Owners of small petrol engines on generators, pumps and tillers need to shut off the fuel by hand, and to get rid of the water and grit that collect in the tank. We need a gravity fuel tap with a sediment trap. It screws into a boss low on the tank wall and feeds a hose that hangs down to the carburettor. Once a season the owner empties the trap and washes the filter with the tank still full, using only the engine's tool kit. No reserve position is wanted.

The boss thread starts at no fixed angle, yet the trap must end up hanging straight down and the joint must be tight. The tap lives outdoors, in petrol and vibration.

The maker die casts small fittings. The slides in its dies draw only square to one another, and it cannot cast walls thicker than 6 mm.

| Item | Target or limit |
|---|---|
| Volume | 200,000 a year |
| Tank boss | M10 x 1, axis rising 18° into the tank, flat face 22 mm across, takes 11 to 16 mm of thread |
| Hose | 6 mm bore, leaving downwards |
| Tool kit | 10 mm and 14 mm open spanners |
| Room, handle in any position | 85 mm along the tap, 50 mm across, 60 mm high |
| Mass | 100 g at most |
| Flow | 0.2 L/min at 100 mm of fuel head |
| Tightness | no leak at 30 kPa, through the shut tap or to the outside |
| Filter | stops grit over 0.2 mm |
| Handle | quarter turn between firm stops, 15 N at most, stays where left |
| Abuse | 100 N on the handle's finger end; 100 N downward pull on the hose |
| Temperature | -20 to 60 °C |

The designer's answer:

**1. Shut the fuel off before the trap**

The trap must open with a full tank, so the valve goes upstream of it. With the trap first, unscrewing it would drain the tank.

Fuel therefore runs down the inlet, through the valve, down into a cup, up through a screen and out to the hose. The valve barrel is horizontal and the cup hangs under it. The inlet leaves the barrel's blind end at 18°, to match the boss.

**2. A sprung taper plug in a rubber lining**

- A metal plug in a metal seat has to be lapped in pairs, 200,000 times a year.
- A flat ported disc takes fuel in and out through one face, so two passages would crowd the barrel's blind end.
- A hollow taper plug takes fuel in at its open small end and lets it out through one side port. This suits an inlet that arrives end-on.

The plug is acetal, 7.4 mm in diameter at the port, with 10° a side. It runs in a nitrile packing 1.2 mm thick, which takes up the scatter of a seat used as cast. Over a 40 °C rise the plug grows about 0.03 mm (7.4 x 40 x 0.0001), and the rubber absorbs that.

A 0.2 mm bead round the packing's port makes the seal. With the tap shut, about 1.8 mm of plain plug wall lies between the two ports.

The spring has 0.7 mm wire, 5 mm outside diameter and 8 active coils. Squeezed from 15.3 to 11.4 mm at about 3.3 N/mm, it gives 13 N. Test pressure lifts the plug with 1.8 N (0.03 MPa x 59 mm²), a seventh of that.

**3. Keep abuse of the handle away from the plug**

Lever and spindle are one aluminium casting. A tongue on the plug slides in a socket in the spindle, so the plug can float 1.1 mm and find its seat.

An M4 screw stands in a groove in the spindle. The groove's ends are the stops, 90° apart, and its flank keeps the lever in. At 28 mm radius, 100 N gives 2.8 N m, or about 470 N on the screw tip at 6 mm radius. The screw sits between handle and plug, so the plug's tongue carries only friction.

The arm is 5 mm thick. Beside the hub, 20 mm from the finger, 100 N bends it at about 103 MPa (2000 N mm over 19.4 mm³), against a yield of about 150 MPa for die-cast aluminium. An arm of 4.5 mm would reach about 128 MPa.

The spring force wedges to 75 N on the cone (13 / sin 10°). With an assumed friction of 0.3 to 0.5 at 3.7 mm radius, that is 0.08 to 0.14 N m, or 3 to 5 N at the finger, plus O-ring drag.

**4. Lock the tap at any angle**

A shoulder tightened against the boss would leave the cup pointing anywhere. Instead the fitter turns the tap until the cup hangs down, then tightens a 14 mm locknut to 4 N m.

The nut's dished flange holds a rubber washer. The washer's 237 mm³ overfills the dish's roughly 205 mm³, so rubber is forced into the thread and closes the spiral leak path.

Zinc creeps under the nut's tension. So before screwing the tap in, the fitter coats the stem's thread with a low-strength, fuel-proof anaerobic sealant, and with its activator, because zinc cures it slowly. It seals and locks the thread without that tension.

The stem is the weak place. It needs a 5.8 mm bore inside an M10 thread. The handle's end is 63 mm from the tank face along the inlet axis, so 100 N gives 6.3 N m. Over a section modulus of 53.5 mm³ at the 8.77 mm thread root, that is about 120 MPa, against a yield of about 221 MPa for zinc alloy 3. Nut tension adds about 59 MPa (4 N m / (0.2 x 10 mm) = 2 kN, over 34 mm²), which makes about 180 MPa. The thread's notch and zinc's loss of strength at 60 °C come on top and must be worked out before release; if the stem falls short, its bore must be narrowed. The thread relief has a full 1 mm radius.

**5. A cup and screen that come apart with one spanner**

The cup has an M16 x 1 thread and a 10 mm hexagon. Its rim stops on the roof of the socket. That fixes the squeeze of its O-ring at 23% (1.5 mm cord in a 1.15 mm gap) and of the screen's rim at 20%.

The screen is 0.15 mm mesh in a nitrile frame. A central tube carries dirty fuel down into the cup and ends 6.9 mm above the floor, so sediment lies below its mouth. The tube stands 3.9 mm out of the socket once the cup is off, and serves as the handle for pulling the screen.

**6. A separate elbow for the hose**

A barb cast on the body would need a side core that leaves an open end to plug. A straight barb sideways would leave the hose to bend outside the 50 mm width.

A separate cast elbow turns the flow down inside that width. A flat on its collar keys it, its spigot carries an O-ring, and the rim of the body's boss is rolled in over the collar from 12.2 to 10.8 mm.

**7. Zinc against the mass limit**

Aluminium would weigh about 40% as much. Zinc casts with less draft and closer sizes, which lets the taper seat and the elbow's socket be used as cast. I choose zinc for the body and elbow. All in zinc and with plain walls, the tap would weigh 126 g, 26 g too much. The cup and lever would be 38 g of that and are turned anyway, so they are aluminium, which saves 23 g (38 x 0.6).

A waist round the cup's thread, below the outlet boss, takes 3 g off the body and leaves 1.5 mm of wall outside the thread. Below its shoulder the cup narrows from 19 to 16 mm, which saves 1.5 g. That makes about 98.5 g (126 - 23 - 3 - 1.5), to be confirmed by weighing; the aluminium lever must also pass the 100 N test.

**Making**

- Body: zinc die casting, parted through the axes of inlet, barrel and cup. The slides cannot draw along 18°, and a solid 10 mm stem would exceed the 6 mm wall limit, so square-drawn wedges core the inlet and a flat-bottomed drill clears it. The inlet is turned; barrel, socket and screw hole are machined.
- Lever and cup: aluminium die castings with turned journals, threads and seal faces. Elbow: zinc, cast to size with two meeting cores.
- Locknut: cold-headed low-carbon steel, pierced, tapped and zinc plated.
- Packing and screen frame: compression-moulded nitrile. Plug: injection moulded. Washer: cut from nitrile sheet. Spring: coiled stainless wire.
- Bought: M4 x 8 pan-head screw with thread lock; O-rings 9.5 x 1.5, 15.5 x 1.5 and 7 x 1.5; stainless mesh disc.

**Assembly**

1. Fit the O-ring to the elbow, push it into the body and roll the lip.
2. Push the packing into its seat, keys in their slots.
3. Stand the lever nose up with its greased O-ring. Drop in spring and plug, and lower the body over them.
4. Hold the body down and drive the retaining screw.
5. Push in the screen, then screw on the cup with its O-ring.
6. Run on the locknut and push the washer over the thread.
7. Air-test open and shut.

**Check against the brief**

| Target | Verdict |
|---|---|
| Volume | Met in the choice of processes; die filling and core release, in zinc and in aluminium, to be tested. The body's wall beside the gallery is 5.9 mm ((23 - 11.2) / 2) against the 6 mm limit; its junctions with barrel and outlet boss are still to be measured, and cored if thicker |
| Tank boss | Met: M10 x 1 at 18°; 14.3 mm of stem beyond the loose washer, 13.3 mm if backed off a full turn; flange 20.4 mm |
| Hose | Met: 6.2 mm shank with two 7.5 mm beads, pointing down |
| Tool kit | Met: 10 and 14 mm hexagons |
| Room | Met: 74.5 x 43.5 x 51 mm, the width taken with the lever shut |
| Mass | Not shown yet: about 98.5 g by estimate, too close to 100 g to call, to be confirmed by weighing; if it is over, the body must lose metal |
| Flow | To be tested. The narrowest metal bore, 3.2 mm in the elbow, runs at 0.41 m/s; 100 mm of head covers about 11 velocity heads |
| Tightness | To be tested, also after vibration and a soak in petrol. The nitrile's grade must be chosen for its swelling in petrol, and a finish for zinc and aluminium that meet in the trap's water and outdoors |
| Filter | Met: 0.15 mm openings |
| Handle | Quarter turn and stops met; effort, estimated at 7 N with O-ring drag, and holding under vibration to be tested |
| Abuse | To be tested, the stem first, then the rolled lip and the aluminium lever |
| Temperature | To be tested. Zinc creeps under the nut's tension; the rubber follows up, but with the washer alone the nut might need a nip after a hot season, and until then petrol could drip beside a hot engine. The sealant on the stem's thread is there to seal and lock it without that tension; to be tested in the tank's boss |

design.py (build123d, millimetres) builds the pieces and their assembly, and ends with product, the parts list, where each made piece names the folder of its shop programs. Its other words: bodies: what moves as one, the first standing still; joins: how the copies of a body hold; joints: a tree, each at 0 in the pose drawn; holds_by: the pair that keeps a setting, or hand, or load; stops: copies that meet at the end of a range; followers: pushed along until they touch; springs: their two ends; order: each copy with the way it comes from, and how far; show: about six seconds of the product at work; stands: false if it is held, hung or bolted down; mounted: what a wall, door or bench holds; set: formed after fitting; comes_out: pulls right out; pushed: stays until it is moved on; part_of: the larger machine; in_place: wound, tied or threaded where it sits; yearly: how many are made in a year; spec: the ratings, loads, sizes and flows of such a product.

FILE: design.py
"""Fuel tap for a small engine: sprung taper plug in a rubber seat, sediment cup with screen, hose elbow."""
from math import acos, degrees, radians, tan

from build123d import *


DRAFT, BLEND = 1.5, 0.8
LEAD_IN, LEAD_L = 0.4, 0.7  # at the mouth of each bore that an O-ring slides into

# Body. Its origin is where the axes of barrel and cup meet.
BARREL_D0, BARREL_D1 = 14.6, 17.6
FLANGE_D, FLANGE_X, FACE_X = 22.5, 21, 23
SOCKET_D, SOCKET_Z = 23, -22.5
WAIST_D, WAIST_Z0, WAIST_Z1 = 19, -18.5, -15.7  # saves 3 g round the cup's thread, and stays below the outlet boss and its blend
COLUMN_W, SHOULDER_Z = 14, -7
BOSS_D, BOSS_X, BOSS_Z = 7.4, 18, 13

# Inlet, measured along its own axis. It mates with the tank's M10 x 1 boss.
INLET_X, INLET_TILT, INLET_L = -5, 18, 35.2
INLET_THREAD, PITCH, INLET_CHAMFER, INLET_BORE = 10, 1, 1, 5.8
NECK_D, NECK_L = 12.5, 11.3
PAD_D, PAD_AT, PAD_Y = 3.5, 7.5, 6.4
INLET_BORE_END = 2.2
RELIEF_D, RELIEF_R = 8.7, 1  # full-radius thread relief

# Taper seat as cast, spindle bores and the port down to the cup
SEAT_D, SEAT_X0, SEAT_X1, SEAT_WALL, TAPER = 9.8, -4.2, 3.4, 1.7, 10  # diameter at the port; degrees a side
CHAMBER_D, CHAMBER_X, CHAMBER_R = 8, -8.6, 2
KEY_D, KEY_W, KEY_PLAY = 10.2, 2, 0.1  # at the small end: two keys stop the packing and keep it from turning
SEAL_BORE, GUIDE_BORE, GUIDE_X = 12, 14, 14
PORT_D = 3.5

# Inside of the cup socket, with its M16 x 1 thread
CUP_BORE, CUP_BORE_Z, CUP_SINK = 19.75, -20.3, 16.3
CUP_THREAD, CUP_THREAD_Z, ROOF_Z = 16, -13, -11.5
RECESS_D, RECESS_Z, RECESS_LEAD = 12.8, -9.9, 0.25
GALLERY_D, GALLERY_Z, PIPE_D, PIPE_BORE, PIPE_Z = 11.2, -5.5, 6.8, 4.8, -7

# Outlet boss; _AT is measured from the cup's axis
OUTLET_Z, OUTLET_D, OUTLET_L = -7, 14.2, 17.8
LIP_D, LIP_AT = 10.8, 16.4
COLLAR_D, COLLAR_AT, COLLAR_PLAY = 12.2, 15, 0.3
COLLAR_FLAT = 5.5  # the lower flat keys the elbow, the upper one leaves room for the gate's mark
GLAND_D, GLAND_AT = 9.3, 12.5
SPIGOT_D, SPIGOT_AT, SPIGOT_PLAY = 7, 9, 0.1  # the spigot's end centres the elbow in its O-ring
WAY_D, WAY_AT = 4.4, 4.6

# Elbow. The barb takes a fuel hose of 6 mm bore.
ELBOW_D, ELBOW_AT, ELBOW_END, STEP_D = 8, 23.8, 27.6, 9.4
BARB_D, BARB_L = 6.2, 18
BEAD_D, BEAD_W, BEADS = 7.5, 1.8, (11, 14.8)
BARB_BORE = 4

# Locknut, for a 14 mm spanner and 4 N m. The washer overfills its dish, so the nut bears on the rubber and drives it into the thread.
NUT_AF, NUT_L, NUT_AT, NUT_TURN = 14, 9, 11.5, 12
NUT_FLANGE_D, NUT_FLANGE_T = 20.4, 2.6
DISH_D = 15.8
DISH_H, NUT_CONE_D, NUT_CONE, NUT_SINK = 1.6, 16.4, 0.7, 10.6
WASHER_D, WASHER_T = 15, 2
WASHER_BORE = 8.6  # under the thread's root

# Cup, for a 10 mm spanner
CUP_D, CUP_AF, CUP_TURN = 19, 10, -30
CUP_CONE_Z, CUP_HEX_Z, CUP_END_Z = -28.5, -32.3, -35.3
CUP_ID, NOSE_D, NOSE_L = 11.2, 14.7, 2.2
CUP_SHOULDER_Z = CUP_BORE_Z - 1.15  # with the rim home on the roof, the shoulder squeezes its O-ring 23%
CUP_BOWL_D, CUP_LEDGE_Z = 16, CUP_SHOULDER_Z - 1.5  # under its shoulder the cup narrows, to save mass

# Lever: down is open, a quarter turn toward the outlet is shut
ARM_T, ARM_W, ARM_L, ARM_LEAN = 5, 5, 33, 12
ARM_R, TIP_X, TIP_D = 28, 30.8, 8
DIMPLE_D, DIMPLE_H = 5, 0.4
HUB_D, HUB_X, HUB_T = 16, 23.3, 2.2
PLAY, NOSE_X, DRIVE_X = 0.06, 5.6, 13.4  # greased journals
POCKET_D, POCKET_X = 5.8, 23.5
GROOVE_D, GROOVE_X, GROOVE_W = 9.5, 10.6, 2.15
TRAVEL, STOP_R, STOP_W = 90, 4.3, 4.3

# Seat packing. The plug presses the bead round each port flush, 14% of the rubber there
PACKING_T, PORT_BEAD_D, PORT_BEAD_H = 1.2, 5.3, 0.2

# Plug, and the spring that seats it with 13 N. With the spring free, the tongue is already 2.6 into its socket
PLUG_X0, PLUG_X1, PLUG_WEB, GATE_LAND = -4.6, 4.5, 1.8, 0.8
PLUG_BORE, PLUG_PORT, PLUG_FLARE = 3.9, 3.4, 45  # the port's flared mouth rides over the beads
TONGUE_D, TONGUE_HUB, TONGUE_BORE, TONGUE_X = 7.8, 6, 3.2, 12.1
WINGS, TONGUE_PLAY = (2.6, 3.6), 0.15
SPRING_D, SPRING_WIRE, SPRING_COILS, SPRING_FREE = 5, 0.7, 8, 15.3

# Screen: a rubber frame moulded round the mesh. Rim and nipple grip in the body, and the cup squeezes the rim 20%
SCREEN_T, SCREEN_GRIP, WINDOW_D = 2, 0.3, 10.4
TUBE_D, TUBE_L, NIPPLE_L = 5.8, 14.5, 2.5  # the tube stands out of the socket as a handle
SPOKES, SPOKE_W = 3, 1
MESH_D, MESH_HOLE, MESH_T = 11.8, 4.4, 0.2

# O-rings, bore and cord
SPINDLE_RING, CUP_RING, ELBOW_RING = (9.5, 1.5), (15.5, 1.5), (7, 1.5)

# Retaining screw, JIS B 1111 M4 x 8. It seats on its boss, and its tip runs clear of the stop groove's floor.
SCREW_D, SCREW_PITCH, SCREW_L, HEAD_D, HEAD_H = 4, 0.7, 8, 7, 2.6

BARREL = Plane((0, 0, 0), x_dir=(0, 0, -1), z_dir=(1, 0, 0))
INLET = Plane(Pos(INLET_X, 0, 0) * Rot(0, INLET_TILT - 90, 0))
BOSS = Plane((BOSS_X, 0, 0))
OUTLET = Plane((0, 0, OUTLET_Z), x_dir=(0, 0, -1), z_dir=(0, -1, 0))


def slope(length, angle=DRAFT):
    """What a diameter gains over a length, at this angle a side."""
    return 2 * length * tan(radians(angle))


def seat_d(x):
    return SEAT_D + slope(x, TAPER)


def plug_d(x):
    return seat_d(x) - 2 * PACKING_T


def turned(plane, *corners):
    """A solid of revolution about the plane's normal. Corners are (diameter, height) or (diameter, height, radius)."""
    with BuildPart() as solid:
        with BuildSketch(Plane.XZ) as section:
            Polygon(*[(d / 2, h) for d, h, *_ in corners], align=None)
            for d, h, *radius in corners:
                if radius:
                    fillet(section.vertices().sort_by_distance((d / 2, h, 0))[0], radius[0])
        revolve(axis=Axis.Z)
    return plane.location * solid.part


def rod(plane, *corners):
    """The same, closed to the axis at both ends."""
    return turned(plane, (0, corners[0][1]), *corners, (0, corners[-1][1]))


def cone(diameter, x0, x1, more=0):
    """A length of the seat's or the plug's taper."""
    return rod(BARREL, (diameter(x0) + more, x0), (diameter(x1) + more, x1))


def ring(outside, bore, height):
    with BuildPart() as part:
        with BuildSketch():
            Circle(outside / 2)
            Circle(bore / 2, mode=Mode.SUBTRACT)
        extrude(amount=height)
    return part.part


def barrel():
    """Barrel, end flange and screw boss. Its blind end is flush with the cup socket."""
    with BuildPart() as part:
        add(rod(BARREL, (BARREL_D0, -SOCKET_D / 2 - 1), (BARREL_D1, FLANGE_X - 0.3, 1), (FLANGE_D, FLANGE_X, 0.3), (FLANGE_D, FACE_X, 0.3)))
        add(rod(BOSS, (BOSS_D + slope(BOSS_Z, 0.5), 0), (BOSS_D, BOSS_Z, 0.3)))
        fillet(part.edges(Select.NEW), BLEND)
        with BuildSketch():
            Circle(SOCKET_D / 2)
            Rectangle(2 * FACE_X, 2 * FLANGE_D, align=(Align.MIN, Align.CENTER))
        extrude(amount=FLANGE_D, both=True, mode=Mode.INTERSECT)
    return part.part


def body_outside():
    """The body's cast skin, without the inlet's stem and the outlet's lip."""
    wide = SOCKET_D / 2 + 1
    with BuildPart() as body:
        with BuildSketch(Plane.YZ) as column:
            Polygon((0, 0), (0, SOCKET_Z), (wide, SOCKET_Z), (wide, SHOULDER_Z - 1), (COLUMN_W / 2, SHOULDER_Z), (COLUMN_W / 2, 0), align=None)
            fillet(column.vertices().group_by(Axis.Y)[2], BLEND)
            mirror(about=Plane.YZ)
        extrude(amount=wide, both=True)
        add(rod(Plane.XY, (SOCKET_D, SOCKET_Z, 0.4), (SOCKET_D, WAIST_Z0 - 1), (WAIST_D, WAIST_Z0, 0.5),
                (WAIST_D, WAIST_Z1, 0.5), (SOCKET_D, WAIST_Z1 + 0.5), (SOCKET_D, 0)), mode=Mode.INTERSECT)
        fillet(body.edges().filter_by(Axis.Z).group_by(Axis.X)[0], 1)
        add(barrel())
        fillet(body.edges(Select.NEW).filter_by_position(Axis.X, COLUMN_W / 2, wide), 2)
        add(rod(INLET, (NECK_D, 0), (NECK_D, NECK_L, 0.4)))
        fillet(body.edges(Select.NEW), BLEND / 2)
        add(rod(OUTLET, (OUTLET_D + slope(LIP_AT, 1), 0), (OUTLET_D, LIP_AT)))
        fillet(body.edges(Select.NEW), 0.6)
        add(rod(Plane(INLET.offset(PAD_AT).origin, z_dir=(0, -1, 0)), (PAD_D + 1, 0), (PAD_D, PAD_Y)))  # ejector pad
    return body.part


def cup_gallery():
    """The screen's recess, the clean side above it, round the down pipe and under the seat's wall, and the pipe's bore."""
    with BuildPart() as gallery:
        add(turned(Plane.XY, (0, ROOF_Z), (RECESS_D + 2 * RECESS_LEAD, ROOF_Z), (RECESS_D + 0.05, ROOF_Z + 0.5), (RECESS_D, RECESS_Z), (GALLERY_D, RECESS_Z),
                   (GALLERY_D - 0.3, GALLERY_Z, 0.5), (PIPE_D + 0.3, GALLERY_Z), (PIPE_D, RECESS_Z), (0, RECESS_Z)))
        add(cone(seat_d, CHAMBER_X, GUIDE_X, 2 * SEAT_WALL), mode=Mode.SUBTRACT)
        add(rod(Plane.XY, (PIPE_BORE + 0.5, RECESS_Z), (PIPE_BORE + 0.05, RECESS_Z + 0.4), (PIPE_BORE - 0.1, PIPE_Z), (PORT_D + 0.15, PIPE_Z + 0.4), (PORT_D - 0.1, -PORT_D)))
    return gallery.part


def keyed_seat(play):
    """The packing's outside, or with play at its keys the seat that takes it."""
    with BuildPart() as seat:
        with BuildSketch(BARREL.offset(SEAT_X0)):
            RectangleRounded(KEY_W + 2 * play, KEY_D + 2 * play, 0.5)
        extrude(amount=SEAT_X1 - SEAT_X0, taper=-2)
        add(cone(seat_d, SEAT_X0, SEAT_X1))
    return seat.part


def seat_core():
    """The seat and the inlet chamber behind it."""
    return keyed_seat(KEY_PLAY) + rod(BARREL, (CHAMBER_D - slope(SEAT_X0 - CHAMBER_X, 3), CHAMBER_X, CHAMBER_R), (CHAMBER_D, SEAT_X0))


def inlet_bore():
    return rod(INLET, (INLET_BORE, INLET_BORE_END), (INLET_BORE, INLET_L))


def inlet_stem():
    """The threaded stem. Its relief runs round into the neck's face."""
    middle = RELIEF_D / 2 + RELIEF_R
    with BuildPart() as stem:
        with BuildSketch(Plane.XZ):
            Polygon((0, NECK_L), (middle, NECK_L), (middle, NECK_L + RELIEF_R), (INLET_THREAD / 2, NECK_L + RELIEF_R), (INLET_THREAD / 2, INLET_L - INLET_CHAMFER),
                    (INLET_THREAD / 2 - INLET_CHAMFER, INLET_L), (0, INLET_L), align=None)
            with Locations((middle, NECK_L + RELIEF_R)):
                Circle(RELIEF_R, mode=Mode.SUBTRACT)
        revolve(axis=Axis.Z)
    return INLET.location * stem.part


def spigot_d(along):
    """The elbow's spigot is SPIGOT_D under its O-ring, and drafted."""
    return SPIGOT_D + slope(along - (GLAND_AT + COLLAR_AT) / 2, 2)


def outlet_bore():
    """The socket of the elbow: one pin casts pilot, gland and collar seat true to each other."""
    floor = SPIGOT_AT - 0.3
    with BuildPart() as bore:
        add(rod(OUTLET, (WAY_D - slope(floor - WAY_AT, 2), WAY_AT, 0.5), (WAY_D, floor), (spigot_d(floor) + SPIGOT_PLAY, floor), (spigot_d(GLAND_AT) + SPIGOT_PLAY, GLAND_AT),
                (GLAND_D - 0.1, GLAND_AT), (GLAND_D, COLLAR_AT - LEAD_L), (GLAND_D + 2 * LEAD_IN, COLLAR_AT), (COLLAR_D, COLLAR_AT), (COLLAR_D + 0.1, LIP_AT)))
        split(bisect_by=Plane.XY.offset(OUTLET_Z - COLLAR_FLAT - SPIGOT_PLAY))
    return bore.part


def rolled_lip():
    """The rim of the outlet boss, turned in over the elbow's collar."""
    return turned(OUTLET, (COLLAR_D + 0.1, LIP_AT), (OUTLET_D, LIP_AT), (LIP_D + 1, OUTLET_L, 0.5), (LIP_D, OUTLET_L), (LIP_D, LIP_AT))


def make_body(lip=rolled_lip):
    tap_hole = CUP_THREAD - PITCH
    with BuildPart() as body:
        add(body_outside())
        add([inlet_stem(), lip()])
        # seat, O-ring bore and spindle guide
        add(seat_core(), mode=Mode.SUBTRACT)
        add(rod(BARREL, (SEAL_BORE, SEAT_X1), (SEAL_BORE, GUIDE_X - LEAD_L), (SEAL_BORE + 2 * LEAD_IN, GUIDE_X), (GUIDE_BORE, GUIDE_X),
                (GUIDE_BORE, FACE_X - LEAD_L), (GUIDE_BORE + 2 * LEAD_IN, FACE_X)), mode=Mode.SUBTRACT)
        # cup socket
        add(rod(Plane.XY, (CUP_BORE, SOCKET_Z), (CUP_BORE, CUP_BORE_Z), (CUP_SINK, CUP_BORE_Z), (CUP_THREAD, CUP_BORE_Z + (CUP_SINK - CUP_THREAD) / 2),
                (CUP_THREAD, CUP_THREAD_Z), (tap_hole, CUP_THREAD_Z), (tap_hole, ROOF_Z)), mode=Mode.SUBTRACT)
        # fuel passages and the screw's hole
        add([inlet_bore(), cup_gallery(), outlet_bore()], mode=Mode.SUBTRACT)
        add(rod(BOSS, (SCREW_D, 0), (SCREW_D, BOSS_Z)), mode=Mode.SUBTRACT)
    return body.part


def make_locknut():
    back = NUT_L - NUT_FLANGE_T
    with BuildPart() as nut:
        with BuildSketch():
            RegularPolygon(NUT_AF / 2, 6, major_radius=False)
        extrude(amount=back)
        add(rod(Plane.XY, (NUT_AF - 0.4, 0), (NUT_AF + 3, 1), (NUT_AF + 3, back)), mode=Mode.INTERSECT)
        add(rod(Plane.XY, (NUT_CONE_D, back - NUT_CONE), (NUT_FLANGE_D, back, 0.4), (NUT_FLANGE_D, NUT_L, 1), (DISH_D, NUT_L, 0.5), (DISH_D, NUT_L - DISH_H)))
        add(rod(Plane.XY, (NUT_SINK, 0), (INLET_THREAD, (NUT_SINK - INLET_THREAD) / 2), (INLET_THREAD, NUT_L)), mode=Mode.SUBTRACT)
    return nut.part


def make_tank_washer():
    return ring(WASHER_D, WASHER_BORE, WASHER_T)


def lever_arm():
    """Hub and flat arm, with a finger dimple in each side of the tip."""
    r = TIP_D / 2
    with BuildSketch() as outline:
        with BuildLine():
            tip = CenterArc((0, 0), r, 0, degrees(acos(1 - ARM_W / r)) - 360)
            Polyline(tip @ 1, (r - ARM_W, ARM_L), (r, ARM_L), tip @ 0)
        make_face()
        fillet(outline.vertices().group_by(Axis.Y)[1], BLEND)
        fillet(outline.vertices().group_by(Axis.Y)[-1], 2)
    with BuildPart() as arm:
        extrude(Plane.XZ * Location((TIP_X, -ARM_R), ARM_LEAN) * outline.sketch, amount=ARM_T / 2, dir=(0, -1, 0))
        draft(arm.faces() - arm.faces().filter_by(Axis.Y), Plane.XZ, 2)
        fillet(arm.faces().sort_by(Axis.Y)[0].edges(), 0.7)
        add(rod(Plane((TIP_X, -ARM_T / 2, -ARM_R), z_dir=(0, 1, 0)), (DIMPLE_D, 0), (DIMPLE_D - 2 * DIMPLE_H, DIMPLE_H)), mode=Mode.SUBTRACT)
        mirror(about=Plane.XZ)
        split(bisect_by=Plane.YZ.offset(HUB_X + 0.5))
        add(turned(BARREL, (0, HUB_X), (HUB_D, HUB_X), (HUB_D, HUB_X + HUB_T, 0.8), (0, HUB_X + HUB_T + 0.6)))
    return arm.part


def stop_groove():
    """The room that the screw's tip sweeps in the spindle. Its round ends cradle the screw, and are the stops."""
    middle, half, top = BOSS_X + (STOP_W - SCREW_D) / 2, STOP_W / 2, GUIDE_BORE / 2 + 1
    with BuildSketch(Plane.XZ.shift_origin((middle, 0, 0))) as section:
        Polygon((0.05 - half, STOP_R), (half - 0.05, STOP_R), (half + 0.15, top), (-half - 0.15, top), align=None)
        fillet(section.vertices().group_by(Axis.Y)[0], 0.3)
    with BuildPart() as groove:
        revolve(section.sketch, Axis.X, TRAVEL)
        end = revolve(split(section.sketch, Plane.YZ.offset(middle), mode=Mode.PRIVATE), Axis((middle, 0, 0), (0, 0, 1)), 180, mode=Mode.PRIVATE)
        add([end, end.mirror(Plane.XZ).rotate(Axis.X, TRAVEL)])
    return groove.part


def tongue(x0, x1, play):
    """The plug's tongue or its socket. Two wings drive with no side load; they differ in width, so the plug goes in one way only."""
    with BuildPart() as drive:
        with BuildSketch(BARREL.offset(x0)):
            for width, side in zip(WINGS, (Align.MIN, Align.MAX)):
                Rectangle(TONGUE_D, width + 2 * play, align=(side, Align.CENTER))
            Circle(TONGUE_D / 2 + play, mode=Mode.INTERSECT)
            Circle(TONGUE_HUB / 2 + play)
        extrude(amount=x1 - x0, taper=DRAFT)
    return drive.part


def lever_hollow():
    return tongue(NOSE_X, DRIVE_X, TONGUE_PLAY) + rod(BARREL, (POCKET_D, DRIVE_X), (POCKET_D - slope(POCKET_X - DRIVE_X), POCKET_X, 0.3))


def spindle_corners():
    """The turned outline of the spindle, from its nose to the hub."""
    seal, guide = SEAL_BORE - PLAY, GUIDE_BORE - PLAY
    return (seal - 1, NOSE_X), (seal, NOSE_X + 0.8), (seal, GUIDE_X + 0.2), (guide, GUIDE_X + 0.9), (guide, HUB_X)


def make_lever():
    with BuildPart() as lever:
        add(lever_arm())
        add(rod(BARREL, *spindle_corners()))
        add(BARREL.offset(GROOVE_X).location * ring(GUIDE_BORE, GROOVE_D, GROOVE_W), mode=Mode.SUBTRACT)
        add([stop_groove(), lever_hollow()], mode=Mode.SUBTRACT)
    return lever.part


def make_seat_packing():
    """A port and a bead at top and bottom, so that it goes in either way up."""
    bore = cone(plug_d, SEAT_X0, SEAT_X1)
    with BuildPart() as packing:
        Cylinder(PORT_BEAD_D / 2, SEAT_D)
        add(bore, mode=Mode.INTERSECT)
        add(keyed_seat(0) - bore)
        add(cone(plug_d, SEAT_X0, SEAT_X1, -2 * PORT_BEAD_H), mode=Mode.SUBTRACT)
        Cylinder(PORT_D / 2, 2 * SEAT_D, mode=Mode.SUBTRACT)
    return packing.part


def plug_bore():
    return rod(BARREL, (PLUG_BORE, PLUG_X0), (PLUG_BORE - slope(PLUG_X1 - PLUG_WEB - PLUG_X0, 1), PLUG_X1 - PLUG_WEB, 0.4))


def plug_port():
    throat = 0.9 - plug_d(0) / 2
    return rod(Plane.XY, (PLUG_PORT + slope(2, PLUG_FLARE), throat - 2), (PLUG_PORT, throat), (PLUG_PORT - slope(-throat, 1), 0))


def plug_recess():
    return rod(BARREL, (TONGUE_BORE - slope(TONGUE_X - PLUG_X1, 1), PLUG_X1, 0.4), (TONGUE_BORE, TONGUE_X))


def make_plug():
    land = PLUG_X1 - GATE_LAND
    with BuildPart() as plug:
        add(rod(BARREL, (plug_d(PLUG_X0), PLUG_X0, 0.3), (plug_d(land), land), (plug_d(land), PLUG_X1)))
        add(tongue(PLUG_X1, TONGUE_X, 0))
        fillet(plug.faces().filter_by(Axis.X).sort_by(Axis.X)[1].inner_wires()[0].edges(), 0.3)
        chamfer(plug.edges().group_by(Axis.X)[-1], 0.35)
        add([plug_bore(), plug_port(), plug_recess()], mode=Mode.SUBTRACT)
    return plug.part


def make_spring():
    return ring(SPRING_D, SPRING_D - 2 * SPRING_WIRE, POCKET_X - TONGUE_X)


def cup_bowl():
    """The cup below its sealing shoulder."""
    with BuildPart() as bowl:
        with BuildSketch(Plane.XY.offset(CUP_HEX_Z + 1.5)):
            RegularPolygon((CUP_AF + slope(1.5)) / 2, 6, major_radius=False)
        extrude(amount=CUP_END_Z - CUP_HEX_Z - 1.5, taper=DRAFT)
        chamfer(bowl.edges().group_by(Axis.Z)[0], 0.3)
        add(rod(Plane.XY, (CUP_AF - 0.5, CUP_HEX_Z), (CUP_BOWL_D - slope(CUP_LEDGE_Z - 0.5 - CUP_CONE_Z), CUP_CONE_Z, 1), (CUP_BOWL_D, CUP_LEDGE_Z - 0.5, 0.4),
                (CUP_D - slope(CUP_SHOULDER_Z - CUP_LEDGE_Z), CUP_LEDGE_Z), (CUP_D, CUP_SHOULDER_Z)))
    return bowl.part


def cup_hollow():
    return rod(Plane.XY, (CUP_AF - 4.5, CUP_END_Z + 2, 0.5), (CUP_ID - slope(ROOF_Z - CUP_CONE_Z, 1.4), CUP_CONE_Z - 1, 1), (CUP_ID, ROOF_Z))

def make_cup():
    """The thread runs out before the shoulder, and leaves a plain neck for the O-ring."""
    with BuildPart() as cup:
        add(cup_bowl())
        add(rod(Plane.XY, (CUP_THREAD, CUP_SHOULDER_Z), (CUP_THREAD, ROOF_Z - NOSE_L - (CUP_THREAD - NOSE_D) / 2),
                (NOSE_D, ROOF_Z - NOSE_L), (NOSE_D, ROOF_Z - 0.15), (NOSE_D - 0.3, ROOF_Z)))
        add(cup_hollow(), mode=Mode.SUBTRACT)
    return cup.part


def elbow_bores():
    """The two meeting bores: along the spigot and up the barb."""
    return (rod(Plane.XZ.offset(-ELBOW_AT), (WAY_D, SPIGOT_AT), (WAY_D - slope(ELBOW_END - 1.6 - SPIGOT_AT), ELBOW_END - 1.6, 0.4)),
            rod(Plane.XY, (BARB_BORE, -BARB_L), (BARB_BORE - slope(BARB_L, 1.4), 0)))

def make_elbow():
    """Its origin is where the two axes meet."""
    collar = COLLAR_D - COLLAR_PLAY
    with BuildPart() as spigot:
        add(turned(Plane.XZ.offset(-ELBOW_AT), (0, SPIGOT_AT), (spigot_d(SPIGOT_AT) - 0.6, SPIGOT_AT), (spigot_d(SPIGOT_AT + 0.5), SPIGOT_AT + 0.5), (spigot_d(COLLAR_AT), COLLAR_AT, 0.3),
                   (collar, COLLAR_AT), (collar, LIP_AT), (STEP_D, LIP_AT + 0.09, 0.3), (STEP_D, OUTLET_L, 0.3), (ELBOW_D, OUTLET_L + 0.3, 0.4), (ELBOW_D, ELBOW_END - 0.1, 0.4), (0, ELBOW_END)))
        Box(2 * collar, 2 * ELBOW_AT, 2 * COLLAR_FLAT, mode=Mode.INTERSECT)
    with BuildPart() as elbow:
        add(rod(Plane.XY, (BARB_D - 0.8, -BARB_L), (BARB_D, -BARB_L + 0.8, 0.5), (BARB_D, 0)))
        with Locations(*[(0, 0, -place) for place in BEADS]):
            Torus((BEAD_D - BEAD_W) / 2, BEAD_W / 2)
        fillet(elbow.edges(Select.NEW), 0.3)
        add(spigot.part)
        fillet(elbow.edges(Select.NEW), 0.3)
        add(elbow_bores(), mode=Mode.SUBTRACT)
    return elbow.part


def make_mesh():
    return Pos(0, 0, -(SCREEN_T + MESH_T) / 2) * ring(MESH_D, MESH_HOLE, MESH_T)


def make_screen_frame():
    """Its origin is on top of the rim. The nipple seals in the down pipe, and the tube leads the dirty fuel on into the cup."""
    rim, nipple, end = RECESS_D + SCREEN_GRIP, PIPE_BORE + SCREEN_GRIP, -SCREEN_T - TUBE_L
    with BuildPart() as frame:
        add(turned(Plane.XY, (WINDOW_D, 0), (WINDOW_D, -SCREEN_T), (rim - 0.6, -SCREEN_T), (rim, 0.6 - SCREEN_T), (rim, -0.4), (rim - 0.5, 0)))
        add(rod(Plane.XY, (TUBE_D - 0.3, end), (TUBE_D, -SCREEN_T), (TUBE_D, 0), (nipple, 0), (nipple, NIPPLE_L - 0.6), (nipple - 0.6, NIPPLE_L)))
        with BuildSketch():
            with PolarLocations((TUBE_D + WINDOW_D) / 4, SPOKES):
                Rectangle((WINDOW_D - TUBE_D) / 2 + 0.6, SPOKE_W)
        extrude(amount=-SCREEN_T)
        add(rod(Plane.XY, (PORT_D + 0.2, end), (PORT_D, -SCREEN_T / 2), (PORT_D, NIPPLE_L)), mode=Mode.SUBTRACT)
        add(make_mesh(), mode=Mode.SUBTRACT)
    return frame.part


def make_screw():
    with BuildPart() as screw:
        add(rod(Plane.XY, (SCREW_D - 0.8, -SCREW_L), (SCREW_D, -SCREW_L + 0.4), (SCREW_D, 0), (HEAD_D, 0, 0.5), (HEAD_D, HEAD_H, 1.5)))
        for side in (Plane.XZ, Plane.YZ):
            with BuildSketch(side):
                Polygon((-2.1, HEAD_H), (-0.7, 0.3), (0.7, 0.3), (2.1, HEAD_H), align=None)
            extrude(amount=0.45, both=True, mode=Mode.SUBTRACT)
        add(rod(Plane.XY, (0.8, 0.3), (2.6, HEAD_H)), mode=Mode.SUBTRACT)
    return screw.part


def make_oring(bore, cord):
    with BuildPart() as oring:
        Torus((bore + cord) / 2, cord / 2)
    return oring.part


AXIS_Z = -min(CUP_END_Z, -ARM_R - TIP_D / 2)
UP = Pos(0, 0, AXIS_Z)

if __name__ == "__main__":
    assembly = Compound(children=[
        UP * make_body(),  # Body-1
        UP * INLET.location * Pos(0, 0, NUT_AT) * Rot(0, 0, NUT_TURN) * make_locknut(),  # Locknut-1
        UP * INLET.location * Pos(0, 0, NUT_AT + NUT_L - DISH_H) * make_tank_washer(),  # Tank washer-1
        UP * make_lever(),  # Lever-1
        UP * make_seat_packing(),  # Seat packing-1
        UP * make_plug(),  # Plug-1
        UP * BARREL.offset(TONGUE_X).location * make_spring(),  # Spring-1
        UP * BARREL.offset(GROOVE_X + GROOVE_W / 2).location * make_oring(*SPINDLE_RING),  # Spindle O-ring-1
        UP * Pos(BOSS_X, 0, BOSS_Z) * make_screw(),  # Retaining screw-1
        UP * Pos(0, 0, RECESS_Z) * make_screen_frame(),  # Screen frame-1
        UP * Pos(0, 0, RECESS_Z) * make_mesh(),  # Screen mesh-1
        UP * Rot(0, 0, CUP_TURN) * make_cup(),  # Sediment cup-1
        UP * Pos(0, 0, (CUP_BORE_Z + CUP_SHOULDER_Z) / 2) * make_oring(*CUP_RING),  # Cup O-ring-1
        UP * Pos(0, -ELBOW_AT, OUTLET_Z) * make_elbow(),  # Elbow-1
        UP * OUTLET.offset((GLAND_AT + COLLAR_AT) / 2).location * make_oring(*ELBOW_RING),  # Elbow O-ring-1
    ])


def at(plane, height):
    """A point of the assembled tap, on one of its axes."""
    return list(plane.offset(height).origin + (0, 0, AXIS_Z))


def thread(male, d, pitch, plane, start, end):
    return {"male": male, "d": d, "pitch": pitch, "from": list(plane.offset(start).origin), "to": list(plane.offset(end).origin)}


TO_TANK = list(INLET.z_dir)
product = {
    "name": "Fuel tap with sediment cup",
    "yearly": 200000,
    "part_of": "small petrol engine",
    "stands": False,
    "mounted": ["Body-1"],
    "pieces": {
        "Body": {"folder": "body", "material": "zinc", "finish": "zinc", "set": True, "threads": [
            thread(True, INLET_THREAD, PITCH, INLET, INLET_L, NECK_L + 2 * RELIEF_R), thread(False, CUP_THREAD, PITCH, Plane.XY, CUP_BORE_Z, CUP_THREAD_Z)]},
        "Locknut": {"folder": "locknut", "material": "cold-heading steel C10C", "finish": "zinc steel", "threads": [thread(False, INLET_THREAD, PITCH, Plane.XY, 0, NUT_L - DISH_H)]},
        "Tank washer": {"folder": "tank_washer", "material": "rubber NBR", "finish": "black rubber"},
        "Lever": {"folder": "lever", "material": "aluminium", "finish": "aluminium"},
        "Seat packing": {"folder": "seat_packing", "material": "rubber NBR", "finish": "black rubber"},
        "Plug": {"folder": "plug", "material": "acetal (POM)", "finish": "white plastic"},
        "Spring": {"folder": "spring", "material": "stainless steel 304", "finish": "stainless steel"},
        "Screen frame": {"folder": "screen_frame", "material": "rubber NBR", "finish": "black rubber"},
        "Sediment cup": {"folder": "cup", "material": "aluminium", "finish": "aluminium", "threads": [thread(True, CUP_THREAD, PITCH, Plane.XY, ROOF_Z - NOSE_L, CUP_BORE_Z)]},
        "Elbow": {"folder": "elbow", "material": "zinc", "finish": "zinc"},
        "Screen mesh": {"bought": "woven filter mesh disc, 0.15 mm openings", "material": "stainless steel 304", "finish": "stainless steel", "grams": 0.05},
        "Retaining screw": {"bought": "pan head screw M4x8 JIS B 1111, cross recess, with thread lock", "material": "steel", "finish": "zinc steel",
                            "threads": [thread(True, SCREW_D, SCREW_PITCH, Plane.XY, 0, -SCREW_L)]},
        "Spindle O-ring": {"bought": "ORING {}x{}".format(*SPINDLE_RING), "material": "rubber NBR"},
        "Cup O-ring": {"bought": "ORING {}x{}".format(*CUP_RING), "material": "rubber NBR"},
        "Elbow O-ring": {"bought": "ORING {}x{}".format(*ELBOW_RING), "material": "rubber NBR"},
    },
    # The plug turns with the lever, but floats along its tongue: the spring presses it into the packing. One body
    "bodies": {
        "body": ["Body-1"],
        "lever": ["Lever-1", "Plug-1", "Spring-1", "Spindle O-ring-1"],
        "cup": ["Sediment cup-1", "Cup O-ring-1"],
        "nut": ["Locknut-1"],
        "washer": ["Tank washer-1"],
    },
    "joins": [["Body-1", "Elbow-1", "stake"], ["Screen frame-1", "Screen mesh-1", "overmould"], ["Screen frame-1", "Body-1", "press"]],
    "joints": [
        {"name": "tap", "type": "hinge", "on": "body", "moves": "lever", "at": at(BARREL, BOSS_X), "axis": [-1, 0, 0], "range": [0, TRAVEL], "holds_by": ["Plug-1", "Seat packing-1"]},
        # The cup is tightened with its rim on the socket's roof, and the squeezed O-ring keeps it there.
        {"name": "drain", "type": "screw", "on": "body", "moves": "cup", "at": at(Plane.XY, CUP_BORE_Z), "axis": [0, 0, -1], "pitch": PITCH, "range": [0, 2520],
         "comes_out": True, "holds_by": ["Cup O-ring-1", "Body-1"]},
        # The nut locks by being tightened against the tank's boss, which is not among the pieces.
        {"name": "lock", "type": "screw", "on": "body", "moves": "nut", "at": at(INLET, NUT_AT), "axis": TO_TANK, "pitch": PITCH, "range": [0, 9000], "comes_out": True},
        {"name": "seal", "type": "slide", "on": "body", "moves": "washer", "at": at(INLET, NUT_AT + NUT_L), "axis": TO_TANK, "range": [0, 25],
         "comes_out": True, "holds_by": ["Tank washer-1", "Body-1"]},
    ],
    "followers": [{"joint": "seal", "between": ["Tank washer-1", "Locknut-1"], "pushed": True}],
    "stops": [{"joint": "tap", "at": angle, "between": ["Lever-1", "Retaining screw-1"]} for angle in (0, TRAVEL)],
    "springs": [{"copy": "Spring-1", "from": ["lever", at(BARREL, TONGUE_X)], "to": ["lever", at(BARREL, POCKET_X)]}],
    "order": [
        {"put": ["Body-1"]},
        {"group": "outlet", "steps": [{"put": ["Elbow-1"]}, {"put": ["Elbow O-ring-1"], "from": [0, 1, 0], "travel": 10}]},
        {"put": ["@outlet"], "from": [0, -1, 0], "travel": 12},
        {"put": ["Seat packing-1"], "from": [1, 0, 0], "travel": 30},
        # The lever stands nose up while spring and plug drop into it, and the body is pushed down over them.
        {"group": "spindle", "steps": [{"put": ["Lever-1"]}, {"put": ["Spindle O-ring-1"], "from": [-1, 0, 0], "travel": 10},
                                       {"put": ["Spring-1"], "from": [-1, 0, 0], "travel": 20}, {"put": ["Plug-1"], "from": [-1, 0, 0], "travel": 10}]},
        {"put": ["@spindle"], "from": [1, 0, 0], "travel": 32},
        {"put": ["Retaining screw-1"], "from": [0, 0, 1], "travel": 12},
        {"group": "screen", "steps": [{"put": ["Screen mesh-1"]}, {"put": ["Screen frame-1"], "in_place": "poured"}]},  # moulded round the mesh
        {"put": ["@screen"], "from": [0, 0, -1], "travel": 18},
        {"group": "bowl", "steps": [{"put": ["Sediment cup-1"]}, {"put": ["Cup O-ring-1"], "from": [0, 0, 1], "travel": 14}]},
        {"put": ["@bowl"], "from": [0, 0, -1], "travel": 16},
        {"put": ["Locknut-1"], "from": TO_TANK, "travel": 28},
        {"put": ["Tank washer-1"], "from": TO_TANK, "travel": 20},
    ],
    "show": [{"move": {"tap": TRAVEL}, "seconds": 1.5}, {"move": {"drain": 2520}, "seconds": 1.5}, {"move": {"drain": 0}, "seconds": 1.5}, {"move": {"tap": 0}, "seconds": 1.5}],
    "spec": {
        "use": "outdoor", "celsius": [-20, 60],
        "mates": [["Body-1", "M10x1"]],
        "loads": [{"in": "Body-1", "bar": 0.3}, {"joint": "tap", "newtons": 100}, {"on": "Elbow-1", "newtons": 100, "way": [0, 0, -1]}],
        "flows": [{"of": "petrol", "bar": 0.3, "in": at(INLET, INLET_L - 1), "out": [0, -ELBOW_AT, AXIS_Z + OUTLET_Z - BARB_L + 1], "open": {"tap": 0}, "shut": {"tap": TRAVEL}, "bore": 3}],
    },
}
